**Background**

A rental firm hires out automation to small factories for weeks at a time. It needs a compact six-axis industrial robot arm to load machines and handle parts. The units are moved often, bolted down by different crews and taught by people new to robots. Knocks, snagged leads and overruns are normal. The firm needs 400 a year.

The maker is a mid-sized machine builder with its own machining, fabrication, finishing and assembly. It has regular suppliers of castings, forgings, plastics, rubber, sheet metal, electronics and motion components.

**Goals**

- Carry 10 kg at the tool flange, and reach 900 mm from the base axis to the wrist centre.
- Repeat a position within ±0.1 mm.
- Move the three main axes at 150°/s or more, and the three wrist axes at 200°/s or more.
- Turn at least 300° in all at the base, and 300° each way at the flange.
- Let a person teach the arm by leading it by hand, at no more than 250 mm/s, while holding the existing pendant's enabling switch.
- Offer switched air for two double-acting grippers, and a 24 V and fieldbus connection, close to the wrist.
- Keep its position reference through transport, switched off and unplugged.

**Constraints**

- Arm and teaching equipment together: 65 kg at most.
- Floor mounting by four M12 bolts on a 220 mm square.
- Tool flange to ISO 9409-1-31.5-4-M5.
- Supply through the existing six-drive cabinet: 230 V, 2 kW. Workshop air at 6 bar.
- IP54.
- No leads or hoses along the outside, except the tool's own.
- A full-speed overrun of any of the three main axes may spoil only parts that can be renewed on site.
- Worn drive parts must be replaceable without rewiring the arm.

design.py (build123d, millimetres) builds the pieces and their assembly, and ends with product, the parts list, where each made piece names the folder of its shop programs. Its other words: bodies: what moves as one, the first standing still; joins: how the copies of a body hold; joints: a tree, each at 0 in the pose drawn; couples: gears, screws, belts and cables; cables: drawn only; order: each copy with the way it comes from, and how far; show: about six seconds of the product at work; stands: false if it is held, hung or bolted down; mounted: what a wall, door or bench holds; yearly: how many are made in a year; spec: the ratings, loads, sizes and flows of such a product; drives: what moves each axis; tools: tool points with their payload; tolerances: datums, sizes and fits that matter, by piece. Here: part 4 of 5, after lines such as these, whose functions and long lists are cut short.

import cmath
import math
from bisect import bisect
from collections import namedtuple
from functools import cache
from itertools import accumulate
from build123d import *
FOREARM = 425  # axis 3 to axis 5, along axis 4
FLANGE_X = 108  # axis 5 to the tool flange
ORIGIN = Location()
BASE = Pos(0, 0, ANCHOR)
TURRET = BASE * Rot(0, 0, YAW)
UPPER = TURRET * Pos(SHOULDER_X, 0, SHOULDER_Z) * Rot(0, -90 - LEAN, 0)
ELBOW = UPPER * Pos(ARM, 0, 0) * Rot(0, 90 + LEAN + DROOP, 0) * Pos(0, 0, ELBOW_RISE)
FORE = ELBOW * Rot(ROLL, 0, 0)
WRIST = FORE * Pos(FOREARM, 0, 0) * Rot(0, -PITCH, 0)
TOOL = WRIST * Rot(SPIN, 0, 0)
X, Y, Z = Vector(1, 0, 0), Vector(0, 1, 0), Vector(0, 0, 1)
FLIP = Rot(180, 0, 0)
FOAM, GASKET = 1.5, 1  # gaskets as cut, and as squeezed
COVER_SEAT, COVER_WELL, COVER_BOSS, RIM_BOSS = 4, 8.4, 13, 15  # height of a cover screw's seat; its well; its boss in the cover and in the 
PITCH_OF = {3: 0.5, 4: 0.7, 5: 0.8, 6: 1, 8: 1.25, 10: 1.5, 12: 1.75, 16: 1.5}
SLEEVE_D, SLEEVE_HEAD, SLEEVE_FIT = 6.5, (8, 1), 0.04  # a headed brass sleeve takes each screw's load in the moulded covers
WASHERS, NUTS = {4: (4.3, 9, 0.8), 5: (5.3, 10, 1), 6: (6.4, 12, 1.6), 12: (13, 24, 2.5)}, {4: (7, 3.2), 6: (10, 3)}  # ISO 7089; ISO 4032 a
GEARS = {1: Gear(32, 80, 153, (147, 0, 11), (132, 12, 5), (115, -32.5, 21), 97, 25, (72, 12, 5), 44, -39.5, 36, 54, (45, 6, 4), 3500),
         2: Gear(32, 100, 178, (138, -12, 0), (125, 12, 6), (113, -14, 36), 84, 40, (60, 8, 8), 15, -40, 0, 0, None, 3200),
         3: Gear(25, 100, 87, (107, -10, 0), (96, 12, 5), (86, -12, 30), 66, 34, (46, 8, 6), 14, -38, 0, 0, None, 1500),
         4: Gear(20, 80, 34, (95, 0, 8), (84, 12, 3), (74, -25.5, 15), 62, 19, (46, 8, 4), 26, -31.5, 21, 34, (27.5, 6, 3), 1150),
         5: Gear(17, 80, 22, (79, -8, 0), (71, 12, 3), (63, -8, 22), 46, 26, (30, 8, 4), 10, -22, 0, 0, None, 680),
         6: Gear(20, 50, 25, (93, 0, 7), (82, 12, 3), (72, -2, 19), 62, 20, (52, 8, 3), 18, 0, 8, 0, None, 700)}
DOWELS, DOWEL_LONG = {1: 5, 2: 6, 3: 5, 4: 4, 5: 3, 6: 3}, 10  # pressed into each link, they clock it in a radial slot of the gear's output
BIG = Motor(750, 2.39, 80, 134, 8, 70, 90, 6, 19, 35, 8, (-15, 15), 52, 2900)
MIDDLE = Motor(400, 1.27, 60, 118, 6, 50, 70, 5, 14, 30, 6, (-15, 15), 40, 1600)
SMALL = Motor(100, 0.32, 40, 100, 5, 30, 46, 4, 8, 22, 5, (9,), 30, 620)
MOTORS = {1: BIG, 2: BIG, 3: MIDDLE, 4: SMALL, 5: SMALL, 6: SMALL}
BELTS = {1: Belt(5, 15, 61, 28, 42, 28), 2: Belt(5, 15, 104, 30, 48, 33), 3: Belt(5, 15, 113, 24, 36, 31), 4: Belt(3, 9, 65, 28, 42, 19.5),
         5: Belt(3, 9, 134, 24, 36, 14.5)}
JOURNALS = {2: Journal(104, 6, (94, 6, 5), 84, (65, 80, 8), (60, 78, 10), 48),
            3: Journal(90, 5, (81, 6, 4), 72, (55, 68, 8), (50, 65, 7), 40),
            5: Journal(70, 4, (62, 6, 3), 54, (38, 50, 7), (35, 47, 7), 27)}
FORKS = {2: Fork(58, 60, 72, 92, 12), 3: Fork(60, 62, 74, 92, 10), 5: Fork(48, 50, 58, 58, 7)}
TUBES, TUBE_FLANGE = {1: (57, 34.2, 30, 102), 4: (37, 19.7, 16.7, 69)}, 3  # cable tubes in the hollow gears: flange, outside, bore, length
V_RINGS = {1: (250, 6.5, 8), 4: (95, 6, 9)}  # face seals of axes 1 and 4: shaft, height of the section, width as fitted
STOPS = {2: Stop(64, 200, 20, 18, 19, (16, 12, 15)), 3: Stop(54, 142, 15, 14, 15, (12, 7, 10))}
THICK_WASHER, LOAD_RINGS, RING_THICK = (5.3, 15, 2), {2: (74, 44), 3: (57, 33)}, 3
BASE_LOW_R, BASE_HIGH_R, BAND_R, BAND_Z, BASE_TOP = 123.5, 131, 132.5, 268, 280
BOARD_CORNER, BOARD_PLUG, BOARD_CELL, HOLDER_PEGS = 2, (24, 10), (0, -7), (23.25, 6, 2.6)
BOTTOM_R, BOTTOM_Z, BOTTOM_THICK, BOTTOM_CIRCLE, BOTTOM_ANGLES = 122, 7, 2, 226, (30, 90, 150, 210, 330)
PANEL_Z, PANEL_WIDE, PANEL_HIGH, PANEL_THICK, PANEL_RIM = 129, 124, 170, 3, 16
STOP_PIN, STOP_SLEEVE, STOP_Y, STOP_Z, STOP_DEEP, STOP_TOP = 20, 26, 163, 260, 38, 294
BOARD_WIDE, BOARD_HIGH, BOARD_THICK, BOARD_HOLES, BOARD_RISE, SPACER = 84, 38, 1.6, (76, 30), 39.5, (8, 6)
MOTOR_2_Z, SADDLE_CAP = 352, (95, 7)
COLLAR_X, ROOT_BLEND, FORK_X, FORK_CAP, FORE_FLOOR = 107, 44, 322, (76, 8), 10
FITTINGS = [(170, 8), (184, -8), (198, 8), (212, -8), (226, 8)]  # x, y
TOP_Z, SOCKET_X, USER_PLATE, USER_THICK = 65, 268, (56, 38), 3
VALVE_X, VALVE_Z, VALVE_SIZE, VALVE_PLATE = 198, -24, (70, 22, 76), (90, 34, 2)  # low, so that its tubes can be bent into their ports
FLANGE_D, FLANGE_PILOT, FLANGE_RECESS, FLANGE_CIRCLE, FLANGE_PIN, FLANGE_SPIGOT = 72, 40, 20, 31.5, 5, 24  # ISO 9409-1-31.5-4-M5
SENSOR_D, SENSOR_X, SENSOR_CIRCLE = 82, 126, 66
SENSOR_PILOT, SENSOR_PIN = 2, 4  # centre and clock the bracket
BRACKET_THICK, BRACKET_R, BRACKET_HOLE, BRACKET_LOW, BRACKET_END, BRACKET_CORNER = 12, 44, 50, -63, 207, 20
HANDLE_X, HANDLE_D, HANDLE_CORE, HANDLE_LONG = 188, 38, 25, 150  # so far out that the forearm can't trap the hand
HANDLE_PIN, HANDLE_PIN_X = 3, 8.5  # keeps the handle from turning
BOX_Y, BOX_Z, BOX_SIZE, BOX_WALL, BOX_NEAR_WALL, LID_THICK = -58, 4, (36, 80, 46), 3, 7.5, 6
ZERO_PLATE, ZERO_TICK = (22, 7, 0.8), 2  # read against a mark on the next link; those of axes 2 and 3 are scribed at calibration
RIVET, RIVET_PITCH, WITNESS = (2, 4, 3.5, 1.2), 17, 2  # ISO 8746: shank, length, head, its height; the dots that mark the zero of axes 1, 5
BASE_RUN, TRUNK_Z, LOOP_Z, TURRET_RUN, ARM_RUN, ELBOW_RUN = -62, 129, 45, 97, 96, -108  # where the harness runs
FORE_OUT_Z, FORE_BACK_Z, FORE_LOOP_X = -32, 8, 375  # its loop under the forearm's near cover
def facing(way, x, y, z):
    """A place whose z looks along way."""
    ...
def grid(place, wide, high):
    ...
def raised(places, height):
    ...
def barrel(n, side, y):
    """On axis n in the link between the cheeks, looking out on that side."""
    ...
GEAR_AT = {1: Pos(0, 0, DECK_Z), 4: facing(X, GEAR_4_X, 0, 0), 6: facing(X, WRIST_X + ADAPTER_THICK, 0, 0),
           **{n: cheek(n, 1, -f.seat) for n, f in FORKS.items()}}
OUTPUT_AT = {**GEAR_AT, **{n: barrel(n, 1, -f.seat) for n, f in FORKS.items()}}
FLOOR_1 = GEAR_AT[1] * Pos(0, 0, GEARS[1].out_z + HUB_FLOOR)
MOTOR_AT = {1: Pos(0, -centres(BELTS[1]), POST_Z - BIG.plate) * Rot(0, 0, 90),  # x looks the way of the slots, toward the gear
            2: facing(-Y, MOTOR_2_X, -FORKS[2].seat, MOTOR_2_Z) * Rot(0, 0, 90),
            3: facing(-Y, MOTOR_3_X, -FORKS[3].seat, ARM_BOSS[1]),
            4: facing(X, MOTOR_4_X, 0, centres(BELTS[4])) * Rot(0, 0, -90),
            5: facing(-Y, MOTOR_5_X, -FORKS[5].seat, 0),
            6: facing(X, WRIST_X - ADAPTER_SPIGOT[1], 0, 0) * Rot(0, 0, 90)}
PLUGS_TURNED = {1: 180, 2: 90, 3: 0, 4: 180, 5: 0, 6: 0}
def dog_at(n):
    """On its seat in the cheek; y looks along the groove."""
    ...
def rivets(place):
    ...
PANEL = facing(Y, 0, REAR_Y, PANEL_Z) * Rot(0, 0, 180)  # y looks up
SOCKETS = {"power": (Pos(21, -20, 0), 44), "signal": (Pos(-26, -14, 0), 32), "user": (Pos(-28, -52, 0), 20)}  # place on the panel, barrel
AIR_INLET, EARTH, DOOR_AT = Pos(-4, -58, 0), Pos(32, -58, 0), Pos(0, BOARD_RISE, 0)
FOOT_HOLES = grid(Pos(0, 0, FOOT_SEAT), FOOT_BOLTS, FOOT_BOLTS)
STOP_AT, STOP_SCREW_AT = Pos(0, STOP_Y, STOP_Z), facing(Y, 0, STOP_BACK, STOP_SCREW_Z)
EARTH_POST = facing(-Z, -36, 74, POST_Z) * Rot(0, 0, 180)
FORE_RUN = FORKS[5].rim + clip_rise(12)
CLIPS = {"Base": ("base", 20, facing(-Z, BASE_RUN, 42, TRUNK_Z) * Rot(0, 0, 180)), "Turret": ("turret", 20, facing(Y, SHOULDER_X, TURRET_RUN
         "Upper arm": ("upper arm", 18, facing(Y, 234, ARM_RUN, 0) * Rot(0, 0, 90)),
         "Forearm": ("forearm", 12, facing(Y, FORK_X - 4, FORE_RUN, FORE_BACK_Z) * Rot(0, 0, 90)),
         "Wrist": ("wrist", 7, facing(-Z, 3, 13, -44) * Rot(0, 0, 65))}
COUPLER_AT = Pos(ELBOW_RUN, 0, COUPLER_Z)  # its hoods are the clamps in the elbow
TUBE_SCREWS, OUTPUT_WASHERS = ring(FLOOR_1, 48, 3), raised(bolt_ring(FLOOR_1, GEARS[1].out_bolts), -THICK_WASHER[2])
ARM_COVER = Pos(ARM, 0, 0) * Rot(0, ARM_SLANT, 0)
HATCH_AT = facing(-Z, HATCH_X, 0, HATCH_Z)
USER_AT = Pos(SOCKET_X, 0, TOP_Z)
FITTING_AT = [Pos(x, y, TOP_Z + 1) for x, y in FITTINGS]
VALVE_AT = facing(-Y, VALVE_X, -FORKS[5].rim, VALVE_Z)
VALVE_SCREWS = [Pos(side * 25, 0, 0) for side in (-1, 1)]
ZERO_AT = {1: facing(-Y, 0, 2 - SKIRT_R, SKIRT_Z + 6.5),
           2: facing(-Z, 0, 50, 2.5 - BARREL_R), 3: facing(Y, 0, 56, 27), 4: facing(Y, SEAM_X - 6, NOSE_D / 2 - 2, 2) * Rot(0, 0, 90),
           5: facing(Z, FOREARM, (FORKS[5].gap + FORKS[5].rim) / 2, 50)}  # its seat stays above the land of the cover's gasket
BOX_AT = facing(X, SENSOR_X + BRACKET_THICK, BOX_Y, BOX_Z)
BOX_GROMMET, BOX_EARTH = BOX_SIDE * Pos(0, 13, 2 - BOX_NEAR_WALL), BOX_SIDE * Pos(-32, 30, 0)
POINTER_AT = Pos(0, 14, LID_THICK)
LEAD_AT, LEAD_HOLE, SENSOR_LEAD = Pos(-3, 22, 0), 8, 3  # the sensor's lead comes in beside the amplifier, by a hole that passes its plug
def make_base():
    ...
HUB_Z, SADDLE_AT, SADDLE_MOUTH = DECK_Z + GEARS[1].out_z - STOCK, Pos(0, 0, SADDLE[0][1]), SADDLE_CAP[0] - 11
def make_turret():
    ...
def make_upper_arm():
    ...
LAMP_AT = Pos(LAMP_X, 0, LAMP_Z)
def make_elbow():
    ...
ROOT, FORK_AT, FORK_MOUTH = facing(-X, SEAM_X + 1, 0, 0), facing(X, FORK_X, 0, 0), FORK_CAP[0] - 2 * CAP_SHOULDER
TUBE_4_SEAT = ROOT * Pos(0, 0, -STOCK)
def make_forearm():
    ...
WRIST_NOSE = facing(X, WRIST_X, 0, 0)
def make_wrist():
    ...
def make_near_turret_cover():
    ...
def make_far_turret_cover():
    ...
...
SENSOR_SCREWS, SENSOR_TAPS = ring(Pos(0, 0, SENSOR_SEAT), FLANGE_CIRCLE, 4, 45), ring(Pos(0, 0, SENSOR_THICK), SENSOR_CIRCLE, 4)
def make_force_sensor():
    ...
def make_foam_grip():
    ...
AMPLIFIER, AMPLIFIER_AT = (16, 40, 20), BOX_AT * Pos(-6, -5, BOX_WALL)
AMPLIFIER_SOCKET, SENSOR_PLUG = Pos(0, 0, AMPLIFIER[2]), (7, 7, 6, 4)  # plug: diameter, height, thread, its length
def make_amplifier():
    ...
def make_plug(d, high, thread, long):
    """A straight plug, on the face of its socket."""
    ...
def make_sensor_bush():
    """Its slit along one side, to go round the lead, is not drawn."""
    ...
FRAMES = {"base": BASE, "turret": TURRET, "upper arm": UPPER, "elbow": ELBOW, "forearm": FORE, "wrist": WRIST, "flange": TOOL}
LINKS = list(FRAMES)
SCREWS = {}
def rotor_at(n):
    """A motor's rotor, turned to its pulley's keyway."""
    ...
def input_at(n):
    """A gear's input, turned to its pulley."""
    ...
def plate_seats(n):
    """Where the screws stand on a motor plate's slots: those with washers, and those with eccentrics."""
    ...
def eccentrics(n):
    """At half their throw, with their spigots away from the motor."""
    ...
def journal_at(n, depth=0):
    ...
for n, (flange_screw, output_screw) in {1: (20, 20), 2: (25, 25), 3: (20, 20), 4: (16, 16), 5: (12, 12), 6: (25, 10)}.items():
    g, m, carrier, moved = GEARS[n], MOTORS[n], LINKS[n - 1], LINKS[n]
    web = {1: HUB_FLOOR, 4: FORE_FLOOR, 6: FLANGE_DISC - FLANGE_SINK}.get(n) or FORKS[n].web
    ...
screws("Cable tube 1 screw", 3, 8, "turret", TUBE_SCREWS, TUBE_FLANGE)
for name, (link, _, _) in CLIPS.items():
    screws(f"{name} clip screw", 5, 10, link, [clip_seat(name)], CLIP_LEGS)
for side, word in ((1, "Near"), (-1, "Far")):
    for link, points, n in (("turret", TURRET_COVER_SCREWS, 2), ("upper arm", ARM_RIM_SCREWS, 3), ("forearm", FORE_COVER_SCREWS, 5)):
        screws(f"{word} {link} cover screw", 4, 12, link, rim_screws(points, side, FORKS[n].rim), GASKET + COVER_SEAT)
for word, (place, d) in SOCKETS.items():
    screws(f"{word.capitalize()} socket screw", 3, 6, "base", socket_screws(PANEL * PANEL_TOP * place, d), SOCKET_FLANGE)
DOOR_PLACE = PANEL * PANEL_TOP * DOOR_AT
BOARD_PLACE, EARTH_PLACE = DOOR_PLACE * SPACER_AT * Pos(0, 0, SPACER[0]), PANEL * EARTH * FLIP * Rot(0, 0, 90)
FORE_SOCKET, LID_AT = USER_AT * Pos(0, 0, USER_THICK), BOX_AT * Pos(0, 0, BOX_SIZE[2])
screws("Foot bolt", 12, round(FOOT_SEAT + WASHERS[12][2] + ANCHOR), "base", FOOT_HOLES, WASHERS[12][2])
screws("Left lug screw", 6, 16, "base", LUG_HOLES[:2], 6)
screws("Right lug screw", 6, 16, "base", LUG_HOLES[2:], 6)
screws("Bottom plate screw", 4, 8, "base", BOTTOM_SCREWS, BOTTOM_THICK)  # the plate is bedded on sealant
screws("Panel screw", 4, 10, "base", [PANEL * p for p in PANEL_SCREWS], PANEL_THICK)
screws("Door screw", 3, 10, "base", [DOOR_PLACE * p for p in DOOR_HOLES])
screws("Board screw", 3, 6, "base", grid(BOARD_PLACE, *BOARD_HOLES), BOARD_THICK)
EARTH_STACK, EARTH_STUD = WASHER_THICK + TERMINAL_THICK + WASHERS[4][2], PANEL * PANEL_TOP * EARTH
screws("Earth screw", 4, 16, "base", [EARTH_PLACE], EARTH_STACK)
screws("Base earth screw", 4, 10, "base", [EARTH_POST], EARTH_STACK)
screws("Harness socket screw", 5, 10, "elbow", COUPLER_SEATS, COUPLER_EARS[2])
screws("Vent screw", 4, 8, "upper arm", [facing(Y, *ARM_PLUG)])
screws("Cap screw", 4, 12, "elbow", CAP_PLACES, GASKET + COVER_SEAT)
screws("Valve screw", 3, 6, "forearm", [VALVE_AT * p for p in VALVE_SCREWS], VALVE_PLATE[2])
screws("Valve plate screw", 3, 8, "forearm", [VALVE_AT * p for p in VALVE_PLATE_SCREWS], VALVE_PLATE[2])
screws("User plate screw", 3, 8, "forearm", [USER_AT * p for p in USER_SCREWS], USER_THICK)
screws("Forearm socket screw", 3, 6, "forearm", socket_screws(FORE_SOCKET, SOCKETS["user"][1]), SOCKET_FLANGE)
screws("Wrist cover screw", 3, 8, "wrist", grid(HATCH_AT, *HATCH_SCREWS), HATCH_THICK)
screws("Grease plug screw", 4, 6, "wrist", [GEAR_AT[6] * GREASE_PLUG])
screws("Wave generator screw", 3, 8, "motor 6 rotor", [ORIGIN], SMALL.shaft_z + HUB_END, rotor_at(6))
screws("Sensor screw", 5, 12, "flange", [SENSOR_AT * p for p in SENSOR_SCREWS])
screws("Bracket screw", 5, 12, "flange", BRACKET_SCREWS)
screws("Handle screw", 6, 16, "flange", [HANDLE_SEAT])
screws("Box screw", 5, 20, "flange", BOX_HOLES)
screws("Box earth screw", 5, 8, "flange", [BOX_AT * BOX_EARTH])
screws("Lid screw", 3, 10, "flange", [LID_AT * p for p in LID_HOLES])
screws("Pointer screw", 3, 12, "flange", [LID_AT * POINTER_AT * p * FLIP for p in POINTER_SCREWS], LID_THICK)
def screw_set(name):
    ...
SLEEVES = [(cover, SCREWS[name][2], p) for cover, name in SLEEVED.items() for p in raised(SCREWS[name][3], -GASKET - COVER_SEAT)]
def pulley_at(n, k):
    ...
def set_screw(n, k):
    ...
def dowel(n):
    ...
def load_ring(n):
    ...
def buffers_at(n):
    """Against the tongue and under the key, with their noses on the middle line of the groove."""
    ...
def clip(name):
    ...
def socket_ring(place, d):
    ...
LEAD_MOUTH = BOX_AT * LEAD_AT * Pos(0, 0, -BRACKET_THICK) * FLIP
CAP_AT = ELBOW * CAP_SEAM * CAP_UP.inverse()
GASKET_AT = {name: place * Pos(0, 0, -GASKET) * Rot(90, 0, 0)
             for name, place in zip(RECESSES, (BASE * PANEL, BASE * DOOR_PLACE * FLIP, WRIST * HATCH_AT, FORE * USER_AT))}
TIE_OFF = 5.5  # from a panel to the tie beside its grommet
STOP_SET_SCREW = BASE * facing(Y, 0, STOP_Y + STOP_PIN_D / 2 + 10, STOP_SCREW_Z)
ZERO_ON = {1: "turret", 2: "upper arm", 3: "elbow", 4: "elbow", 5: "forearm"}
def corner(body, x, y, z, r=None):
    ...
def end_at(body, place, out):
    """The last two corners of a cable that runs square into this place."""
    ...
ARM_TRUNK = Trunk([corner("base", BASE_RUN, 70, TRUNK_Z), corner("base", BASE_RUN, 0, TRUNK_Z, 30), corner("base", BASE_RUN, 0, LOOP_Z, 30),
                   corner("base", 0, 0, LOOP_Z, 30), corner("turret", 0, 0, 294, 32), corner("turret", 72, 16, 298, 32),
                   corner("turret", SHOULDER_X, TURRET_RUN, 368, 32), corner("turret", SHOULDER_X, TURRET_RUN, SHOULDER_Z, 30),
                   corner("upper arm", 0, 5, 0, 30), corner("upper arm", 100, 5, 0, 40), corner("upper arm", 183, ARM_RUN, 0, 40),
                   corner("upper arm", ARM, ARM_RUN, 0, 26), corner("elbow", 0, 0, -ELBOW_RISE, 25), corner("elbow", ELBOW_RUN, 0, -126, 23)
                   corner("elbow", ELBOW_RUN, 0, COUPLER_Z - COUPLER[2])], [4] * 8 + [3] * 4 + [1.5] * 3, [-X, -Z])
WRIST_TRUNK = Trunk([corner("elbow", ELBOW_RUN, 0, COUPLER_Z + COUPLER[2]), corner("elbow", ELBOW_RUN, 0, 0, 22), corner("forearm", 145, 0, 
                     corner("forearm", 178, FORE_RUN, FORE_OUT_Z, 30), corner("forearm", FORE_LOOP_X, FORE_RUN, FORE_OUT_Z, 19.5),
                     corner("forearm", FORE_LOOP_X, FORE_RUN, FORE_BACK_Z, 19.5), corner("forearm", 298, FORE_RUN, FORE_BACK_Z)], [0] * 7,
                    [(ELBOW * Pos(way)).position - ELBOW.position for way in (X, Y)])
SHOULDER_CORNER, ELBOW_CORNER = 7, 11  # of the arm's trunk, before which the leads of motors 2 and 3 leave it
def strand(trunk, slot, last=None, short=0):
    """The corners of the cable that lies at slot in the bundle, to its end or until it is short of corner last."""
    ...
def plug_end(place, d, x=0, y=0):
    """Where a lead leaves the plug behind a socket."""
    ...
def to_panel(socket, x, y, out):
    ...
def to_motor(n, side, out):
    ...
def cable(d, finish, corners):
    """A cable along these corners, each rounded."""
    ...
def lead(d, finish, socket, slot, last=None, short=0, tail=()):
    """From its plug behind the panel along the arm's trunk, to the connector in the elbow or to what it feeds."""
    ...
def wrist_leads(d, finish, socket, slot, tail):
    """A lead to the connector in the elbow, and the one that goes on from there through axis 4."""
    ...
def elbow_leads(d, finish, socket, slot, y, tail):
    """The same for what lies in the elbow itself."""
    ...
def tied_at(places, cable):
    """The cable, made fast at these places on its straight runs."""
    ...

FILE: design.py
def to_motor_2(side):
    """Past the turret's clip it loops back, and goes in through the window."""
    plug = to_motor(2, side, 23)
    x, _, z = (TURRET.inverse() * Pos(plug[0][1])).position
    return [corner("turret", 20, TURRET_RUN + 4 * side, 455), corner("turret", 20, TURRET_RUN + 4 * side, z + 40),
            corner("turret", x, TURRET_RUN + 4, z), *plug]


def to_motor_3(side):
    return [corner("upper arm", 272, ARM_RUN + 3 * side, 48), corner("upper arm", 143, ARM_RUN + 3 * side, 26 + 6 * side), *to_motor(3, side, 20)]


def to_motor_5(side):
    return [corner("forearm", 205, FORE_RUN, FORE_BACK_Z + 4 * side), *to_motor(5, side, 44)]


def to_wrist(side):
    """Past the forearm's clip they loop forward again, and go side by side through the journal and the wrist's clip."""
    z, y, held = 1.8 * side, FORE_RUN + 3, CLIPS["Wrist"][2]
    return [corner("forearm", 242 - z, y, FORE_BACK_Z + 1 - z), corner("forearm", 242 - z, y, 39 + z), corner("forearm", FORE_LOOP_X, y, 39 + z, 40),
            corner("forearm", FOREARM, y, z), corner("wrist", z, 24, 3), *(corner("wrist", *(held * Pos(z, on, 0)).position) for on in (-27, 9)),
            *to_motor(6, -side, 24)]


def to_valves(place, x):
    return [corner("forearm", x, FORE_RUN - 3, FORE_BACK_Z - 4), *end_at("forearm", VALVE_AT * place, 44 - (VALVE_AT * place).position.Y)]


POWER, SIGNAL, AIR, POLES = "orange rubber", "green rubber", "blue plastic", ((1, "brown rubber"), (-1, "grey rubber"))
VALVE_TOP, VALVE_PORTS = VALVE_Z + VALVE_SIZE[1] / 2, -26  # the outlets lie so far aside of their fittings
BOX_CABLE = (BOX_AT * BOX_GROMMET).position
# The tool's cable hangs free; the cell's program keeps axis 6 within its slack
TOOL_CABLE = cable(TOOL_CABLE_D, "#2f9a55 rubber",
                   [*end_at("forearm", FORE_SOCKET * facing(X, PLUG_NECK, 0, PLUG_AXIS), 30)[::-1], corner("wrist", 24, 6, 101, 150),
                    corner("flange", 220, 15, 98, 80), corner("flange", 275, 38, 124, 26), corner("flange", 289, 88, 117, 26),
                    corner("flange", 259, 112, 82, 26), corner("flange", 190, 56, 36, 60), corner("flange", BOX_CABLE.X, 2, BOX_Z, 27),
                    corner("flange", BOX_CABLE.X, AMPLIFIER_AT.position.Y + AMPLIFIER[0] / 2, BOX_Z)])
TIES_AT = [next(Plane(at, z_dir=way).location for body, at, way in TOOL_CABLE["through"] if body == "flange"),
           TOOL * BOX_AT * BOX_GROMMET * Pos(0, 0, -SMALL_GROMMET[3] - TIE_OFF) * Rot(0, 0, 90)]  # the second takes a pull on the cable

LEAD_END = (BOX_AT * LEAD_AT).position
LEAD_START = Vector(0, LEAD_END.Y, LEAD_END.Z).normalized() * SENSOR_D / 2

# Supply, all from the cabinet, whose two-channel stop circuit cuts the six drives and drops the brakes:
#   230 V three-phase from drives 1 to 6, 5 / 5 / 2.8 / 1 / 1 / 1 A rated and three times that at peak: power socket, one cable to each motor,
#   with its earth core
#   24 V, 2 A from the brake outputs: a pair in each motor's power cable. Phases, brakes, the six earth cores and two bonding leads take 38 of the 40 poles
#   5 V, 0.6 A from the encoder inputs: signal socket, one cable to each encoder; 3.6 V, 0.3 mA from the battery board joins them in the signal plug,
#   so that the encoders keep their count when that is drawn
#   24 V, 0.5 A from the cabinet's outputs: signal socket to the servo-on lamp, and to the valve block: a lead for each coil, and their return
#   24 V, 0.5 A and the fieldbus: user socket to the forearm's socket, then the tool cable to the amplifier, which feeds the force sensor
#   air, 6 bar: inlet on the panel to the valve block, whose four outlets and common exhaust lead to the five fittings on the forearm
# The leads are loosely twisted ETFE cores in greased braided sleeves, which bear 360 degrees a metre each way. They are clamped with every axis in the middle
# of its range, and lie free for 600, 420, 380, 610 and 380 at axes 1 to 5: no more than 320 degrees a metre.
# The harness is in two lengths, which part behind the elbow's cap. Drawn there or behind the panel, the plugs pass through belts 4 and 1, so a belt or the
# wrist's length is changed with no other lead disturbed. Each length is threaded with its contacts crimped on, which are then latched into the keyed housings.
CABLES = [*(cable(d, finish, [*to_panel(socket, 0, -12, 24)[::-1], *to_motor(1, side, 105)])
            for d, finish, socket, side in ((6.5, POWER, "power", -1), (4.5, SIGNAL, "signal", 1))),
          lead(6.5, POWER, "power", (11, 0.1), SHOULDER_CORNER, 39, to_motor_2(1)),
          lead(4.5, SIGNAL, "signal", (9.9, 5.5), SHOULDER_CORNER, 39, to_motor_2(-1)),
          lead(5.5, POWER, "power", (7.4, -4.8), ELBOW_CORNER, 128, to_motor_3(1)), lead(4.5, SIGNAL, "signal", (5.2, 6.6), ELBOW_CORNER, 128, to_motor_3(-1)),
          *elbow_leads(4.2, POWER, "power", (1, -5.6), -16, to_motor(4, 1, 16)), *elbow_leads(4.2, SIGNAL, "signal", (5.9, 1.6), 16, to_motor(4, -1, 16)),
          *wrist_leads(4.2, POWER, "power", (-1.6, 3.8), to_motor_5(1)), *wrist_leads(4.2, SIGNAL, "signal", (-2.5, -3.3), to_motor_5(-1)),
          *wrist_leads(3.8, POWER, "power", (2.4, 3.6), to_wrist(1)), *wrist_leads(3.8, SIGNAL, "signal", (-0.3, 0), to_wrist(-1)),
          *(each for (side, finish), slot in zip(POLES, ((7.2, -1.2), (7, 4.2)))
            for each in elbow_leads(1.6, finish, "signal", slot, 23 + side,
                                    [corner("elbow", 2 * side - 45, 28, 10), *end_at("elbow", LAMP_AT * facing(Y, 2 * side, 6.2, -8), 21)])),
          *(each for k, slot in zip((-1, 0, 1), ((2.2, 0.9), (0.4, -2.8), (-4.4, 3.2)))
            for each in wrist_leads(1.6, POLES[k == 0][1], "signal", slot, to_valves(VALVE_PLUG * Pos(3 * k, 0, 0), 236 + 3 * k))),
          *wrist_leads(4.5, "grey rubber", "user", (3.3, -2),
                       [corner("forearm", SOCKET_X, 58, 30), *end_at("forearm", plug_end(FORE_SOCKET, SOCKETS["user"][1]), 18)]),
          cable(4, AIR, [*end_at("base", PANEL * AIR_INLET * Pos(0, 0, PANEL_THICK - FITTING_BARB) * FLIP, 44)[::-1], *strand(ARM_TRUNK, (-4.2, 0.4))]),
          cable(4, AIR, [*strand(WRIST_TRUNK, (-4.2, 0.4)), *to_valves(VALVE_INLET, 262)]),
          *(cable(4, AIR, [*end_at("forearm", p * Pos(0, 0, -FITTING_BARB) * FLIP, 14)[::-1], *end_at("forearm", Pos(x, y + VALVE_PORTS, VALVE_TOP), 14)])
            for p, (x, y) in zip(FITTING_AT, FITTINGS)),
          cable(3, "red rubber", [*end_at("base", BOARD_PLACE * Pos(*BOARD_PLUG, BOARD_THICK), 45)[::-1], corner("base", 42, 100, 190),
                                  corner("base", 42, 100, 140), *to_panel("signal", 0, 11, 26)]),
          cable(2.5, "#9ac31c rubber", [*end_at("base", EARTH_PLACE * facing(Y, 0, 15, 2.5), 10)[::-1], corner("base", -8, 108, 76),
                                        *to_panel("power", -10, -12, 18)]),
          cable(2.5, "#9ac31c rubber", [*end_at("base", EARTH_POST * facing(Y, 0, 15, 2.5), 12)[::-1], *to_panel("power", 8, 13, 14)]),
          tied_at(TIES_AT[1:], TOOL_CABLE),
          cable(SENSOR_LEAD, "black rubber",
                [corner("flange", FLANGE_X + 4, LEAD_START.Y, LEAD_START.Z), corner("flange", FLANGE_X + 4, LEAD_END.Y, LEAD_END.Z),
                 corner("flange", LEAD_END.X + BOX_SIZE[2] - 5, LEAD_END.Y, LEAD_END.Z),
                 *end_at("flange", AMPLIFIER_AT * AMPLIFIER_SOCKET * Pos(0, 0, SENSOR_PLUG[1]), BOX_SIZE[2] - 5 - BOX_WALL - AMPLIFIER[2] - SENSOR_PLUG[1])])]


if __name__ == "__main__":
    assembly = Compound(children=[
        BASE * make_base(),  # Base-1
        TURRET * make_turret(),  # Turret-1
        UPPER * make_upper_arm(),  # Upper arm-1
        ELBOW * make_elbow(),  # Elbow-1
        FORE * make_forearm(),  # Forearm-1
        WRIST * make_wrist(),  # Wrist-1
        TURRET * Pos(0, FORKS[2].rim + GASKET, 0) * make_near_turret_cover(),  # Near turret cover-1
        TURRET * Pos(0, -FORKS[2].rim - GASKET, 0) * make_far_turret_cover(),  # Far turret cover-1
        *[TURRET * Pos(0, y, 0) * make_turret_gasket() for y in (FORKS[2].rim, -FORKS[2].rim - FOAM)],  # Turret gasket
        *[UPPER * ARM_COVER * side * Pos(0, FORKS[3].rim + GASKET, 0) * make_arm_cover() for side in (ORIGIN, FLIP)],  # Upper arm cover
        *[UPPER * ARM_COVER * side * Pos(0, FORKS[3].rim, 0) * make_arm_gasket() for side in (ORIGIN, FLIP)],  # Upper arm gasket
        *[FORE * side * Pos(0, FORKS[5].rim + GASKET, 0) * make_forearm_cover() for side in (ORIGIN, FLIP)],  # Forearm cover
        *[FORE * side * Pos(0, FORKS[5].rim, 0) * make_forearm_gasket() for side in (ORIGIN, FLIP)],  # Forearm gasket
        CAP_AT * Pos(0, GASKET, 0) * make_elbow_cap(),  # Elbow cap-1
        CAP_AT * make_cap_gasket(),  # Cap gasket-1
        *[place * make_cover_sleeve() for *_, place in SLEEVES],  # Cover sleeve
        WRIST * HATCH_AT * make_wrist_cover(),  # Wrist cover-1
        GASKET_AT["Panel"] * make_plate_gasket("Panel"),  # Panel gasket-1
        GASKET_AT["Door"] * make_plate_gasket("Door"),  # Door gasket-1
        GASKET_AT["Hatch"] * make_plate_gasket("Hatch"),  # Hatch gasket-1
        GASKET_AT["User plate"] * make_plate_gasket("User plate"),  # User plate gasket-1
        *[FRAMES[ZERO_ON[n]] * place * make_zero_plate() for n, place in ZERO_AT.items()],  # Zero plate
        *[FRAMES[ZERO_ON[n]] * p * make_rivet() for n, place in ZERO_AT.items() for p in raised(rivets(place), ZERO_PLATE[2])],  # Zero plate rivet
        BASE * GEAR_AT[1] * make_gear_housing(1),  # Gear 1 housing-1
        TURRET * OUTPUT_AT[1] * make_gear_output(1),  # Gear 1 output-1
        dowel(1),  # Gear 1 dowel-1
        *[TURRET * place * make_plain_ring(*THICK_WASHER) for place in OUTPUT_WASHERS],  # Gear 1 washer
        input_at(1) * make_gear_input(1),  # Gear 1 wave generator-1
        BASE * MOTOR_AT[1] * make_motor_stator(BIG),  # Motor 1 stator-1
        BASE * MOTOR_AT[1] * make_motor_brake(BIG),  # Motor 1 brake-1
        BASE * MOTOR_AT[1] * Rot(0, 0, PLUGS_TURNED[1]) * make_motor_encoder(BIG),  # Motor 1 encoder-1
        rotor_at(1) * make_motor_rotor(BIG),  # Motor 1 rotor-1
        BASE * MOTOR_AT[1] * make_motor_plate(1),  # Motor 1 plate-1
        *[BASE * place * make_washer(BIG.screw) for place in plate_seats(1)[0]],  # Motor 1 washer
        *eccentrics(1),  # Motor 1 eccentric
        BASE * belt_place(1) * make_belt(BELTS[1]),  # Belt 1-1
        pulley_at(1, 0) * make_pulley(1, 0),  # Motor 1 pulley-1
        set_screw(1, 0),  # Motor 1 set screw-1
        pulley_at(1, 1) * make_hollow_pulley(1),  # Gear 1 pulley-1
        TURRET * FLOOR_1 * make_cable_tube(1),  # Cable tube 1-1
        BASE * Pos(0, 0, BASE_TOP) * make_v_ring(1),  # V-ring 1-1
        TURRET * GEAR_AT[2] * make_gear_housing(2),  # Gear 2 housing-1
        UPPER * OUTPUT_AT[2] * make_gear_output(2),  # Gear 2 output-1
        dowel(2),  # Gear 2 dowel-1
        load_ring(2),  # Gear 2 load ring-1
        input_at(2) * make_gear_input(2),  # Gear 2 wave generator-1
        TURRET * MOTOR_AT[2] * make_motor_stator(BIG),  # Motor 2 stator-1
        TURRET * MOTOR_AT[2] * make_motor_brake(BIG),  # Motor 2 brake-1
        TURRET * MOTOR_AT[2] * Rot(0, 0, PLUGS_TURNED[2]) * make_motor_encoder(BIG),  # Motor 2 encoder-1
        rotor_at(2) * make_motor_rotor(BIG),  # Motor 2 rotor-1
        TURRET * MOTOR_AT[2] * make_motor_plate(2),  # Motor 2 plate-1
        *[TURRET * place * make_washer(BIG.screw) for place in plate_seats(2)[0]],  # Motor 2 washer
        TURRET * belt_place(2) * make_belt(BELTS[2]),  # Belt 2-1
        pulley_at(2, 0) * make_pulley(2, 0),  # Motor 2 pulley-1
        set_screw(2, 0),  # Motor 2 set screw-1
        pulley_at(2, 1) * make_pulley(2, 1),  # Gear 2 pulley-1
        set_screw(2, 1),  # Gear 2 set screw-1
        journal_at(2) * make_journal(2),  # Journal 2-1
        UPPER * barrel(2, 1, FORKS[2].side) * make_shaft_seal(*JOURNALS[2].seal),  # Shaft seal 2-1
        journal_at(2, journal_steps(2)[2]) * make_bearing_ring(2, False),  # Bearing 2 inner ring-1
        journal_at(2, journal_steps(2)[2]) * make_bearing_ring(2, True),  # Bearing 2 outer ring-1
        UPPER * GEAR_AT[3] * make_gear_housing(3),  # Gear 3 housing-1
        ELBOW * OUTPUT_AT[3] * make_gear_output(3),  # Gear 3 output-1
        dowel(3),  # Gear 3 dowel-1
        load_ring(3),  # Gear 3 load ring-1
        input_at(3) * make_gear_input(3),  # Gear 3 wave generator-1
        UPPER * MOTOR_AT[3] * make_motor_stator(MIDDLE),  # Motor 3 stator-1
        UPPER * MOTOR_AT[3] * make_motor_brake(MIDDLE),  # Motor 3 brake-1
        UPPER * MOTOR_AT[3] * Rot(0, 0, PLUGS_TURNED[3]) * make_motor_encoder(MIDDLE),  # Motor 3 encoder-1
        rotor_at(3) * make_motor_rotor(MIDDLE),  # Motor 3 rotor-1
        UPPER * MOTOR_AT[3] * make_motor_plate(3),  # Motor 3 plate-1
        *[UPPER * place * make_washer(MIDDLE.screw) for place in plate_seats(3)[0]],  # Motor 3 washer
        UPPER * belt_place(3) * make_belt(BELTS[3]),  # Belt 3-1
        pulley_at(3, 0) * make_pulley(3, 0),  # Motor 3 pulley-1
        set_screw(3, 0),  # Motor 3 set screw-1
        pulley_at(3, 1) * make_pulley(3, 1),  # Gear 3 pulley-1
        set_screw(3, 1),  # Gear 3 set screw-1
        journal_at(3) * make_journal(3),  # Journal 3-1
        ELBOW * barrel(3, 1, FORKS[3].side) * make_shaft_seal(*JOURNALS[3].seal),  # Shaft seal 3-1
        journal_at(3, journal_steps(3)[2]) * make_bearing_ring(3, False),  # Bearing 3 inner ring-1
        journal_at(3, journal_steps(3)[2]) * make_bearing_ring(3, True),  # Bearing 3 outer ring-1
        ELBOW * GEAR_AT[4] * make_gear_housing(4),  # Gear 4 housing-1
        FORE * OUTPUT_AT[4] * make_gear_output(4),  # Gear 4 output-1
        dowel(4),  # Gear 4 dowel-1
        input_at(4) * make_gear_input(4),  # Gear 4 wave generator-1
        ELBOW * MOTOR_AT[4] * make_motor_stator(SMALL),  # Motor 4 stator-1
        ELBOW * MOTOR_AT[4] * make_motor_brake(SMALL),  # Motor 4 brake-1
        ELBOW * MOTOR_AT[4] * Rot(0, 0, PLUGS_TURNED[4]) * make_motor_encoder(SMALL),  # Motor 4 encoder-1
        rotor_at(4) * make_motor_rotor(SMALL),  # Motor 4 rotor-1
        ELBOW * MOTOR_AT[4] * make_motor_plate(4),  # Motor 4 plate-1
        *eccentrics(4),  # Motor 4 eccentric
        ELBOW * belt_place(4) * make_belt(BELTS[4]),  # Belt 4-1
        pulley_at(4, 0) * make_pulley(4, 0),  # Motor 4 pulley-1
        set_screw(4, 0),  # Motor 4 set screw-1
        pulley_at(4, 1) * make_hollow_pulley(4),  # Gear 4 pulley-1
        FORE * TUBE_4_SEAT * FLIP * make_cable_tube(4),  # Cable tube 4-1
        FORE * ROOT * Pos(0, 0, 1 - V_RINGS[4][2]) * make_v_ring(4),  # V-ring 4-1
        FORE * GEAR_AT[5] * make_gear_housing(5),  # Gear 5 housing-1
        WRIST * OUTPUT_AT[5] * make_gear_output(5),  # Gear 5 output-1
        dowel(5),  # Gear 5 dowel-1
        input_at(5) * make_gear_input(5),  # Gear 5 wave generator-1
        FORE * MOTOR_AT[5] * make_motor_stator(SMALL),  # Motor 5 stator-1
        FORE * MOTOR_AT[5] * make_motor_brake(SMALL),  # Motor 5 brake-1
        FORE * MOTOR_AT[5] * Rot(0, 0, PLUGS_TURNED[5]) * make_motor_encoder(SMALL),  # Motor 5 encoder-1
        rotor_at(5) * make_motor_rotor(SMALL),  # Motor 5 rotor-1
        FORE * MOTOR_AT[5] * make_motor_plate(5),  # Motor 5 plate-1
        *[FORE * place * make_washer(SMALL.screw) for place in plate_seats(5)[0]],  # Motor 5 washer
        FORE * belt_place(5) * make_belt(BELTS[5]),  # Belt 5-1
        pulley_at(5, 0) * make_pulley(5, 0),  # Motor 5 pulley-1
        set_screw(5, 0),  # Motor 5 set screw-1
        pulley_at(5, 1) * make_pulley(5, 1),  # Gear 5 pulley-1
        set_screw(5, 1),  # Gear 5 set screw-1
        journal_at(5) * make_journal(5),  # Journal 5-1
        WRIST * barrel(5, 1, FORKS[5].side) * make_shaft_seal(*JOURNALS[5].seal),  # Shaft seal 5-1
        journal_at(5, journal_steps(5)[2]) * make_bearing_ring(5, False),  # Bearing 5 inner ring-1
        journal_at(5, journal_steps(5)[2]) * make_bearing_ring(5, True),  # Bearing 5 outer ring-1
        WRIST * GEAR_AT[6] * make_gear_housing(6),  # Gear 6 housing-1
        TOOL * OUTPUT_AT[6] * make_gear_output(6),  # Gear 6 output-1
        dowel(6),  # Gear 6 dowel-1
        input_at(6) * make_gear_input(6),  # Gear 6 wave generator-1
        WRIST * MOTOR_AT[6] * make_motor_stator(SMALL),  # Motor 6 stator-1
        WRIST * MOTOR_AT[6] * make_motor_brake(SMALL),  # Motor 6 brake-1
        WRIST * MOTOR_AT[6] * Rot(0, 0, PLUGS_TURNED[6]) * make_motor_encoder(SMALL),  # Motor 6 encoder-1
        rotor_at(6) * make_motor_rotor(SMALL),  # Motor 6 rotor-1
        TURRET * dog_at(2) * make_stop_dog(2),  # Axis 2 stop dog-1
        *[place * make_stop_buffer(2) for place in buffers_at(2)],  # Axis 2 stop buffer
        UPPER * dog_at(3) * make_stop_dog(3),  # Axis 3 stop dog-1
        *[place * make_stop_buffer(3) for place in buffers_at(3)],  # Axis 3 stop buffer
        clip("Base"),  # Base clip-1
        clip("Turret"),  # Turret clip-1
        clip("Upper arm"),  # Upper arm clip-1
        ELBOW * COUPLER_AT * make_harness_socket(),  # Harness socket-1
        ELBOW * COUPLER_AT * make_harness_plug(),  # Harness plug-1
        clip("Forearm"),  # Forearm clip-1
        clip("Wrist"),  # Wrist clip-1
        TURRET * SADDLE_AT * make_sealing_cap(*SADDLE_CAP),  # Turret sealing cap-1
        FORE * FORK_AT * make_sealing_cap(*FORK_CAP),  # Forearm sealing cap-1
        BASE * Pos(0, 0, BOTTOM_Z - BOTTOM_THICK) * make_bottom_plate(),  # Bottom plate-1
        BASE * PANEL * make_connector_panel(),  # Connector panel-1
        BASE * PANEL * PANEL_TOP * SOCKETS["power"][0] * make_socket(SOCKETS["power"][1]),  # Power socket-1
        BASE * PANEL * PANEL_TOP * SOCKETS["signal"][0] * make_socket(SOCKETS["signal"][1]),  # Signal socket-1
        BASE * PANEL * PANEL_TOP * SOCKETS["user"][0] * make_socket(SOCKETS["user"][1]),  # User socket-1
        inner_plug(BASE * PANEL * PANEL_TOP * SOCKETS["power"][0], SOCKETS["power"][1]),  # Power plug-1
        inner_plug(BASE * PANEL * PANEL_TOP * SOCKETS["signal"][0], SOCKETS["signal"][1]),  # Signal plug-1
        inner_plug(BASE * PANEL * PANEL_TOP * SOCKETS["user"][0], SOCKETS["user"][1]),  # User plug-1
        socket_ring(BASE * PANEL * PANEL_TOP * SOCKETS["power"][0], SOCKETS["power"][1]),  # Power socket O-ring-1
        socket_ring(BASE * PANEL * PANEL_TOP * SOCKETS["signal"][0], SOCKETS["signal"][1]),  # Signal socket O-ring-1
        *[socket_ring(place, SOCKETS["user"][1]) for place in (BASE * PANEL * PANEL_TOP * SOCKETS["user"][0], FORE * FORE_SOCKET)],  # Small socket O-ring
        BASE * PANEL * PANEL_TOP * AIR_INLET * make_air_fitting(),  # Air inlet-1
        *[BASE * place * make_lock_washer() for place in (EARTH_PLACE, EARTH_POST)],  # Earth lock washer
        *[BASE * place * make_ring_terminal() for place in raised([EARTH_PLACE, EARTH_POST], WASHER_THICK)],  # Earth terminal
        *[BASE * place * make_washer(4) for place in raised([EARTH_PLACE, EARTH_POST], WASHER_THICK + TERMINAL_THICK)],  # Earth washer
        *[BASE * EARTH_STUD * Pos(0, 0, NUTS[4][1] + k * WASHERS[4][2]) * make_washer(4) for k in (0, 1)],  # Earth stud washer
        BASE * PANEL * AIR_INLET * FLIP * make_nut(6),  # Air inlet nut-1
        *[BASE * EARTH_STUD * Pos(0, 0, z) * make_nut(4) for z in (0, NUTS[4][1] + 2 * WASHERS[4][2])],  # Earth nut
        BASE * DOOR_PLACE * make_battery_door(),  # Battery door-1
        *[BASE * place * make_spacer() for place in grid(DOOR_PLACE * SPACER_AT, *BOARD_HOLES)],  # Board spacer
        BASE * BOARD_PLACE * make_battery_board(),  # Battery board-1
        BASE * BOARD_PLACE * Pos(*BOARD_CELL, BOARD_THICK) * make_battery_cell(),  # Battery cell-1
        BASE * STOP_AT * make_stop_pin(),  # Stop pin-1
        BASE * STOP_AT * make_stop_sleeve(),  # Stop sleeve-1
        STOP_SET_SCREW * make_set_screw(6, 10),  # Stop set screw-1
        ELBOW * LAMP_AT * make_lamp_body(),  # Lamp body-1
        ELBOW * LAMP_AT * make_lamp_lens(),  # Lamp lens-1
        FORE * VALVE_AT * make_valve_plate(),  # Valve plate-1
        FORE * VALVE_AT * make_valve_block(),  # Valve block-1
        *[FORE * place * make_air_fitting() for place in FITTING_AT],  # Air fitting
        FORE * USER_AT * make_user_plate(),  # User plate-1
        FORE * FORE_SOCKET * make_socket(SOCKETS["user"][1]),  # Forearm socket-1
        inner_plug(FORE * FORE_SOCKET, SOCKETS["user"][1]),  # Forearm plug-1
        FORE * FORE_SOCKET * make_elbow_plug(),  # Elbow plug-1
        FORE * FORE_SOCKET * facing(X, 0, 0, PLUG_AXIS) * make_plug_nut(),  # Plug nut-1
        *[place * make_cable_tie(TOOL_CABLE_D) for place in TIES_AT],  # Cable tie
        WRIST * GEAR_AT[6] * make_motor_adapter(),  # Motor adapter-1
        WRIST * GEAR_AT[6] * Pos(0, 0, O_RING[1] / 2 - O_GROOVE[2]) * make_o_ring(*O_RING),  # O-ring-1
        WRIST * WRIST_NOSE * Pos(0, 0, NOSE_GROOVE[2] - NOSE_O_RING[1] / 2) * make_o_ring(*NOSE_O_RING),  # Wrist O-ring-1
        WRIST * GEAR_AT[6] * Pos(0, 0, HUB_SEAL_Z) * FLIP * make_shaft_seal(*HUB_SEAL),  # Shaft seal 6-1
        TOOL * FLANGE_AT * make_tool_flange(),  # Tool flange-1
        TOOL * FLANGE_AT * Pos(0, 0, sum(SPIGOT_GROOVE[1:]) / 2) * make_o_ring(*SPIGOT_O_RING),  # Flange O-ring-1
        TOOL * FLANGE_AT * FLANGE_PIN_AT * Pos(0, 0, -5) * make_disc(FLANGE_PIN, 10),  # Flange pin-1
        TOOL * SENSOR_AT * make_force_sensor(),  # Force sensor-1
        TOOL * make_tool_bracket(),  # Tool bracket-1
        TOOL * SENSOR_PIN_AT * Pos(0, 0, -5) * make_disc(SENSOR_PIN, 10),  # Sensor pin-1
        TOOL * HANDLE_PIN_AT * Pos(0, 0, -5) * make_disc(HANDLE_PIN, 10),  # Handle pin-1
        TOOL * Pos(HANDLE_X, 0, BRACKET_LOW) * make_handle(),  # Handle-1
        TOOL * Pos(HANDLE_X, 0, BRACKET_LOW) * make_foam_grip(),  # Foam grip-1
        TOOL * BOX_AT * make_amplifier_box(),  # Amplifier box-1
        TOOL * AMPLIFIER_AT * make_amplifier(),  # Amplifier-1
        TOOL * AMPLIFIER_AT * AMPLIFIER_SOCKET * make_plug(*SENSOR_PLUG),  # Sensor plug-1
        TOOL * LEAD_MOUTH * make_sensor_bush(),  # Sensor bush-1
        TOOL * LID_AT * make_box_lid(),  # Box lid-1
        TOOL * LID_AT * POINTER_AT * make_pointer(),  # Pointer-1
        TOOL * BOX_AT * BOX_GROMMET * make_grommet(*SMALL_GROMMET),  # Box grommet-1
        *screw_set("Gear 1 flange screw"),  # Gear 1 flange screw
        *screw_set("Gear 1 output screw"),  # Gear 1 output screw
        *screw_set("Motor 1 screw"),  # Motor 1 screw
        *screw_set("Motor 1 plate screw"),  # Motor 1 plate screw
        *screw_set("Motor 1 eccentric screw"),  # Motor 1 eccentric screw
        *screw_set("Cable tube 1 screw"),  # Cable tube 1 screw
        *screw_set("Gear 1 pulley screw"),  # Gear 1 pulley screw
        *screw_set("Gear 2 flange screw"),  # Gear 2 flange screw
        *screw_set("Gear 2 output screw"),  # Gear 2 output screw
        *screw_set("Motor 2 screw"),  # Motor 2 screw
        *screw_set("Motor 2 plate screw"),  # Motor 2 plate screw

        *screw_set("Journal 2 screw"),  # Journal 2 screw
        *screw_set("Axis 2 stop screw"),  # Axis 2 stop screw
        *screw_set("Gear 3 flange screw"),  # Gear 3 flange screw
        *screw_set("Gear 3 output screw"),  # Gear 3 output screw
        *screw_set("Motor 3 screw"),  # Motor 3 screw
        *screw_set("Motor 3 plate screw"),  # Motor 3 plate screw
        *screw_set("Journal 3 screw"),  # Journal 3 screw
        *screw_set("Axis 3 stop screw"),  # Axis 3 stop screw
        *screw_set("Gear 4 flange screw"),  # Gear 4 flange screw
        *screw_set("Gear 4 output screw"),  # Gear 4 output screw
        *screw_set("Motor 4 screw"),  # Motor 4 screw
        *screw_set("Motor 4 eccentric screw"),  # Motor 4 eccentric screw
        *screw_set("Gear 4 pulley screw"),  # Gear 4 pulley screw
        *screw_set("Gear 5 flange screw"),  # Gear 5 flange screw
        *screw_set("Gear 5 output screw"),  # Gear 5 output screw
        *screw_set("Motor 5 screw"),  # Motor 5 screw
        *screw_set("Motor 5 plate screw"),  # Motor 5 plate screw
        *screw_set("Journal 5 screw"),  # Journal 5 screw
        *screw_set("Gear 6 flange screw"),  # Gear 6 flange screw
        *screw_set("Gear 6 output screw"),  # Gear 6 output screw
        *screw_set("Motor 6 screw"),  # Motor 6 screw
        *screw_set("Near turret cover screw"),  # Near turret cover screw
        *screw_set("Near upper arm cover screw"),  # Near upper arm cover screw
        *screw_set("Near forearm cover screw"),  # Near forearm cover screw
        *screw_set("Far turret cover screw"),  # Far turret cover screw
        *screw_set("Far upper arm cover screw"),  # Far upper arm cover screw
        *screw_set("Far forearm cover screw"),  # Far forearm cover screw
        *screw_set("Power socket screw"),  # Power socket screw
        *screw_set("Signal socket screw"),  # Signal socket screw
        *screw_set("User socket screw"),  # User socket screw
        *screw_set("Foot bolt"),  # Foot bolt
        *[BASE * place * make_washer(12) for place in FOOT_HOLES],  # Foot washer
        *screw_set("Left lug screw"),  # Left lug screw
        *screw_set("Right lug screw"),  # Right lug screw
        *screw_set("Bottom plate screw"),  # Bottom plate screw
        *screw_set("Panel screw"),  # Panel screw
        *screw_set("Door screw"),  # Door screw
        *screw_set("Board screw"),  # Board screw
        *screw_set("Earth screw"),  # Earth screw
        *screw_set("Base earth screw"),  # Base earth screw
        *screw_set("Vent screw"),  # Vent screw
        *screw_set("Cap screw"),  # Cap screw
        *screw_set("Valve screw"),  # Valve screw
        *screw_set("Valve plate screw"),  # Valve plate screw
        *screw_set("Base clip screw"),  # Base clip screw
        *screw_set("Turret clip screw"),  # Turret clip screw
        *screw_set("Upper arm clip screw"),  # Upper arm clip screw
        *screw_set("Harness socket screw"),  # Harness socket screw
        *screw_set("Forearm clip screw"),  # Forearm clip screw
        *screw_set("Wrist clip screw"),  # Wrist clip screw
        *screw_set("User plate screw"),  # User plate screw
        *screw_set("Forearm socket screw"),  # Forearm socket screw
        *screw_set("Wrist cover screw"),  # Wrist cover screw
        *screw_set("Grease plug screw"),  # Grease plug screw
        *screw_set("Wave generator screw"),  # Wave generator screw
        *screw_set("Sensor screw"),  # Sensor screw
        *screw_set("Bracket screw"),  # Bracket screw
        *screw_set("Handle screw"),  # Handle screw
        *screw_set("Box screw"),  # Box screw
        *screw_set("Box earth screw"),  # Box earth screw
        *screw_set("Lid screw"),  # Lid screw
        *screw_set("Pointer screw"),  # Pointer screw
    ])


# ================================================================ the product
WHITE, GREY, CASTING, ALLOY = "#f1f2ee paint", "#3e4350 paint", "aluminium A356", "aluminium 6061-T6"
PIECES, JOINS = {}, []
BODIES = {body: [] for body in [*LINKS, *(f"gear {n} input" for n in BELTS), *(f"motor {n} rotor" for n in MOTORS)]}


def copies(name, *bodies):
    for k, body in enumerate(bodies):
        BODIES[body].append(f"{name}-{k + 1}")


def made(name, bodies, material, finish, folder=None, **words):
    PIECES[name] = {"folder": folder or name.lower().replace(" ", "_"), "material": material, "finish": finish, **words}
    copies(name, *bodies)


def bought(name, bodies, what, material=None, finish=None, grams=None, **words):
    PIECES[name] = {word: value for word, value in dict(bought=what, material=material, finish=finish, grams=grams, **words).items() if value}
    copies(name, *bodies)


def threads(places, d, depth, male=False, pitch=None):
    return [{"male": male, "d": d, "pitch": pitch or PITCH_OF[d], "from": list(p.position), "to": list((p * Pos(0, 0, -depth)).position)} for p in places]


def numbered(name):
    return name if name.rpartition("-")[2].isdigit() or name[0] == "@" else name + "-1"


def join(a, b, how):
    JOINS.append([numbered(name) for name in (a, b)] + [how])


def along(place, way=Z):
    return [round(v, 6) for v in (place * Pos(way)).position - place.position]


for link in LINKS[:6]:
    made(link.capitalize(), [link], CASTING, GREY if link == "base" else WHITE)
for name, bodies in (("Near turret cover", ["turret"]), ("Far turret cover", ["turret"]), ("Upper arm cover", ["upper arm"] * 2), ("Elbow cap", ["elbow"])):
    made(name, bodies, "ABS", WHITE)
made("Forearm cover", ["forearm"] * 2, "aluminium A380", WHITE)
for name, bodies in (("Turret gasket", ["turret"] * 2), ("Upper arm gasket", ["upper arm"] * 2), ("Forearm gasket", ["forearm"] * 2), ("Cap gasket", ["elbow"]),
                     ("Panel gasket", ["base"]), ("Door gasket", ["base"]), ("Hatch gasket", ["wrist"]), ("User plate gasket", ["forearm"])):
    made(name, bodies, "foam", "#c4c6c4 foam")
made("Wrist cover", ["wrist"], "aluminium 5052-H32", "#d9dadf paint")
made("Zero plate", ZERO_ON.values(), "stainless steel 304", "stainless steel")
made("Bottom plate", ["base"], "steel DC01", "zinc steel")
made("Connector panel", ["base"], "mild steel S235", "zinc steel")
made("Battery door", ["base"], ALLOY, GREY)
made("Battery board", ["base"], "FR4", "green")
made("Stop pin", ["base"], "structural steel S355", "zinc steel")
made("Valve plate", ["forearm"], "steel DC01", "zinc steel")
made("User plate", ["forearm"], "mild steel S235", "blackened steel")
made("Motor adapter", ["wrist"], ALLOY, "#a88f2a metal")
made("Tool flange", ["flange"], "alloy steel 42CrMo4", "blackened steel")
for name in ("Tool bracket", "Handle", "Amplifier box", "Box lid", "Pointer"):
    made(name, ["flange"], ALLOY, "aluminium")

for n, g in GEARS.items():
    m, carrier, moved, rotor = MOTORS[n], LINKS[n - 1], LINKS[n], f"motor {n} rotor"
    driven = f"gear {n} input" if n in BELTS else rotor
    gear = (f"strain wave reducer, {'high-torque ' * (n < 4)}{'hollow' if g.in_end else 'housed'} unit {g.size}, {g.ratio} to 1, {g.rated} N m, "
            "with crossed roller output bearing")
    motor = (f"AC servo motor {m.watts} W, 230 V, {m.torque} N m, 5000 rpm, frame {m.frame}, "
             f"with 24 V spring brake {math.ceil(m.torque * 10) / 10} N m and 17-bit absolute encoder")
    bought(f"Gear {n} housing", [carrier], gear, "alloy steel", "blackened steel" if n == 6 else "grey steel", round(0.66 * g.grams),
           threads=n == 6 and threads([GREASE_PLUG], 4, 7))
    bought(f"Gear {n} dowel", [moved], f"ISO2338 {DOWELS[n]}x{DOWEL_LONG}")
    join(f"Gear {n} dowel", moved.capitalize() if n < 6 else "Tool flange", "press")
    bought(f"Gear {n} output", [moved], gear, "bearing steel", "blackened steel" if n == 6 else "bright steel", round(0.19 * g.grams),
           threads=threads(out_holes(g)[0], g.out_bolts[2], out_holes(g)[1]))
    bought(f"Gear {n} wave generator", [driven], gear, "alloy steel", "bright steel", round(0.15 * g.grams),
           threads=g.in_end and threads(in_holes(g)[0], g.in_bolts[2], in_holes(g)[1]))
    for part, body, material, finish, share in (("stator", carrier, "aluminium", "black paint", 0.56), ("brake", carrier, "steel", "grey steel", 0.19),
                                                ("encoder", carrier, "PBT", "#8c1c1c plastic", 0.05), ("rotor", rotor, "steel", "bright steel", 0.2)):
        bought(f"Motor {n} {part}", [body], motor, material, finish, round(share * m.grams),
               threads=part == "rotor" and m == SMALL and threads([Pos(0, 0, m.shaft_z)], 3, SHAFT_TAP))
    if n in BELTS:
        b, (plain, set_by) = BELTS[n], plate_seats(n)
        made(f"Motor {n} plate", [carrier], "aluminium 5052-H32", "aluminium")
        if plain:
            bought(f"Motor {n} washer", [carrier] * len(plain), f"ISO7089 M{m.screw}")
        if set_by:
            made(f"Motor {n} eccentric", [carrier] * len(set_by), "free-cutting steel 11SMnPb30", "blackened steel")
        bought(f"Belt {n}", [carrier], f"timing belt HTD {b.pitch}M, {b.pitch} mm pitch, {b.width} wide, endless, {b.teeth * b.pitch} long", "rubber",
               "black rubber", round(b.teeth * b.pitch ** 2 * b.width / 1480), flexible=True)
        for k, (word, body, teeth, bore) in enumerate((("Motor", rotor, b.small, m.shaft), ("Gear", driven, b.large, g.shaft))):
            if k and g.in_end:
                made(f"Gear {n} pulley", [body], ALLOY, "aluminium")
                continue
            place, thread, length = set_screw_at(b, bore)
            pulley = f"timing pulley HTD {b.pitch}M, {teeth} teeth, {b.width} mm belt, {'no' if k else 'two'} flanges, bore {bore}, keyway"
            bought(f"{word} {n} pulley", [body], pulley, "aluminium", "aluminium",
                   round((teeth * b.pitch) ** 2 * (b.width + 5) / 4600), threads=threads([place], thread, length))
            bought(f"{word} {n} set screw", [body], f"ISO4026 M{thread}x{length}")
    if n in TUBES:
        made(f"Cable tube {n}", [moved], "acetal (POM)", "white plastic")
        link = carrier if n == 1 else moved
        bought(f"V-ring {n}", [link], "V-ring face seal for a {} shaft, section {} x {}, NBR".format(*V_RINGS[n]), "rubber NBR", "black rubber",
               round(V_RINGS[n][0] / 9))
        join(f"V-ring {n}", link.capitalize(), "press")
    if n in JOURNALS:
        j = JOURNALS[n]
        bearing = "thin section ball bearing {} x {} x {}, radial, sealed".format(*j.bearing)
        made(f"Journal {n}", [carrier], "steel C45", "blackened steel")
        bought(f"Bearing {n} inner ring", [carrier], bearing, "bearing steel", "ground steel", round(j.bearing[0] * j.bearing[2] / 12))
        bought(f"Bearing {n} outer ring", [moved], bearing, "bearing steel", "ground steel", round(j.bearing[1] * j.bearing[2] / 15))
        bought(f"Shaft seal {n}", [moved], "rotary shaft seal {} x {} x {}, type A, NBR".format(*j.seal), "rubber NBR", "black rubber", round(j.seal[1] / 4))
        join(f"Bearing {n} outer ring", moved.capitalize(), "press")
        join(f"Shaft seal {n}", moved.capitalize(), "press")
    if n in LOAD_RINGS:
        made(f"Gear {n} load ring", [moved], "structural steel S355", "blackened steel")
    if n in STOPS:
        made(f"Axis {n} stop dog", [carrier], "steel C45", "blackened steel")
        made(f"Axis {n} stop buffer", [carrier] * 2, "aluminium 1050-H14", "aluminium")
        for k in (1, 2):
            join(f"Axis {n} stop buffer-{k}", f"Axis {n} stop dog", "glue")

for name, (m, length, body, places) in SCREWS.items():
    outside = any(word in name for word in ("cover", "Cap", "User plate", "socket", "Vent", "Grease", "Earth", "Box earth", "Lid"))
    finish = "zinc steel" if name == "Gear 6 flange screw" else "stainless steel" if outside else "blackened steel"
    bought(name, [body] * len(places), f"ISO4762 M{m}x{length}", finish=finish)
for name, body, what in (("Power", "base", "40 poles and earth, 400 V 16 A"), ("Signal", "base", "48 poles, 60 V 3 A"), ("User", "base", "12 poles, 60 V 3 A"),
                         ("Forearm", "forearm", "12 poles, 60 V 3 A")):
    d = SOCKETS.get(name.lower(), SOCKETS["user"])[1]
    outer = threads([Pos(0, 0, SOCKET_FLANGE + 0.6 * d)], d, 0.6 * d - 3.5, True, 1) * (body != "base")
    bought(f"{name} socket", [body], f"circular feed-through flange socket M{d}, keyed, {what}", "zinc", "nickel", d * d // 8,
           threads=outer + threads([SOCKET_REAR], d - 4, SOCKET_THREAD + 1, False, 1))
    bought(f"{name} plug", [body], f"straight circular plug M{d - 4}, keyed, with coupling ring and crimp contacts, {what}", "PA6", "black plastic",
           d * d // 24, threads=threads([ORIGIN], d - 4, SOCKET_THREAD, True, 1))
for name, bodies in (("Air inlet", ["base"]), ("Air fitting", ["forearm"] * len(FITTINGS))):
    bought(name, bodies, "push-in bulkhead fitting M6 for 4 mm tube", "brass", "brass", 9, threads=threads([ORIGIN], 6, FITTING_THREAD, True))
PLUG, LAMP = "angled circular plug M20, 12 poles, with cable gland", "signal lamp M16, amber LED, 24 V 0.5 W, with leads and a keyed plug"
bought("Elbow plug", ["forearm"], PLUG, "zinc", "nickel", 60, threads=threads([Pos(0, 0, 15)], 20, 15 - PLUG_LOW, False, 1))
bought("Plug nut", ["forearm"], PLUG, "PA6", "black plastic", 8)
bought("Lamp body", ["elbow"], LAMP, "PA6", "black plastic", 8, threads=threads([ORIGIN], 16, 6, True))
bought("Lamp lens", ["elbow"], LAMP, "PC", "#b98a0a plastic", 3)
bought("Stop sleeve", ["base"], f"polyurethane tube {STOP_SLEEVE} x {STOP_PIN}, {STOP_PIN_TOP - 2} long", "rubber", "black rubber", 8)
bought("Cover sleeve", [body for _, body, _ in SLEEVES], f"headed compression limiter for M4, knurled, {SLEEVE_D} x {GASKET + COVER_SEAT}, brass",
       "brass", "nickel", 0.8)
bought("Foot washer", ["base"] * len(FOOT_HOLES), "ISO7089 M12", finish="blackened steel")  # 300 HV
bought("Gear 1 washer", ["turret"] * len(OUTPUT_WASHERS), "thick washer DIN 7349, {} x {} x {}, hardened".format(*THICK_WASHER),
       "steel", "blackened steel", 2.4)
bought("Stop set screw", ["base"], "ISO4026 M6x10")
bought("Box grommet", ["flange"], "rubber grommet for a 12 mm hole, 12 x 8, 2 mm panel", "rubber", "black rubber", 1, flexible=True)
bought("Turret sealing cap", ["turret"], "rubber-covered sealing cap {} x {}".format(*SADDLE_CAP), "rubber NBR", "#dfe0dc rubber", 50)
bought("Forearm sealing cap", ["forearm"], "rubber-covered sealing cap {} x {}".format(*FORK_CAP), "rubber NBR", "#dfe0dc rubber", 38)
bought("Earth terminal", ["base"] * 2, "insulated ring terminal M4", "copper", "tin", 1)
bought("Earth lock washer", ["base"] * 2, "toothed lock washer DIN 6798 A 4.3", "spring steel", "zinc steel", 0.1)
bought("Earth nut", ["base"] * 2, "ISO4032 M4")
bought("Earth washer", ["base"] * 2, "ISO7089 M4")
bought("Earth stud washer", ["base"] * 2, "ISO7089 M4")
bought("Air inlet nut", ["base"], "ISO4035 M6")
bought("Battery cell", ["base"], "lithium cell, size AA, 3.6 V 2.4 A h, in a holder with pegs for circuit boards", "PA6", "black plastic", 22)
join("Battery cell", "Battery board", "glue")
bought("Board spacer", ["base"] * 4, "male-female hexagon standoff M3 x {} + {}, 5.5 across flats, brass".format(*SPACER), "brass", "brass", 2,
       threads=threads([Pos(0, 0, -UNDERCUT)], 3, SPACER[1] - UNDERCUT, True) + threads([Pos(0, 0, SPACER[0])], 3, SPACER[1]))
bought("Valve block", ["forearm"], "manifold with two 5/2 solenoid valves, 24 V 1 W, and a common exhaust port, for 4 mm tube", "aluminium", "#b8bcc0 plastic",
       160, threads=threads(VALVE_SCREWS, 3, 6))
for name, (link, bore, _) in CLIPS.items():
    bought(f"{name} clip", [link], f"cable clamp DIN 3016 with rubber profile, for a bundle of {bore}, band 12, hole 5.3", "steel", "black rubber",
           round(4 + bore / 3))
for name in ("Harness socket", "Harness plug"):
    bought(name, ["elbow"], "modular in-line connector, keyed and latched, 18 poles 250 V 5 A, 40 poles 60 V 2 A and a 4 mm air line, hoods with cable clamps",
           "PBT", "black plastic", 50)
bought("Zero plate rivet", [link for link in ZERO_ON.values() for _ in (1, 2)], "grooved pin {} x {}, round head, steel, ISO 8746".format(*RIVET), "steel",
       "bright steel", 0.15)
bought("Cable tie", ["flange"] * 2, "nylon cable tie, 3.6 wide", "PA6", "#d8d6cc plastic", 0.3)
bought("O-ring", ["wrist"], "ORING {}x{}".format(*O_RING))
bought("Wrist O-ring", ["wrist"], "ORING {}x{}".format(*NOSE_O_RING))
bought("Flange O-ring", ["flange"], "ORING {}x{}".format(*SPIGOT_O_RING))
bought("Shaft seal 6", ["wrist"], "rotary shaft seal {} x {} x {}, type A, NBR".format(*HUB_SEAL), "rubber NBR", "black rubber", 7)
for name, bodies, socket in (("Power", ["base"], "power"), ("Signal", ["base"], "signal"), ("Small", ["base", "forearm"], "user")):
    d = SOCKETS[socket][1]
    bought(f"{name} socket O-ring", bodies, f"ORING {d + 1}x{SOCKET_CORD[d]}")
bought("Sensor pin", ["flange"], f"ISO2338 {SENSOR_PIN}x10")
bought("Flange pin", ["flange"], f"ISO2338 {FLANGE_PIN}x10")
bought("Handle pin", ["flange"], f"ISO2338 {HANDLE_PIN}x10")
bought("Force sensor", ["flange"], "six-axis force and torque sensor, 82 x 20, 500 N, 5 V", "aluminium", "aluminium", 290, threads=threads(SENSOR_TAPS, 5, 8))
bought("Amplifier", ["flange"], "potted strain gauge amplifier module with fieldbus, 24 V 2 W", "epoxy", "black plastic", 22,
       threads=threads([AMPLIFIER_SOCKET], SENSOR_PLUG[2], SENSOR_PLUG[3] + 1, False, 0.5))
bought("Sensor plug", ["flange"], "miniature circular plug M6, keyed, 12 poles, 30 V 1 A", "brass", "nickel", 2,
       threads=threads([ORIGIN], *SENSOR_PLUG[2:], True, 0.5))
bought("Sensor bush", ["flange"], f"slit rubber cable bush for a hole of {LEAD_HOLE} and a lead of {SENSOR_LEAD}", "rubber", "black rubber", 0.5)
bought("Foam grip", ["flange"], f"foam handle grip {HANDLE_D} x {HANDLE_LONG}, bore {HANDLE_CORE}", "foam", "black foam", 20)
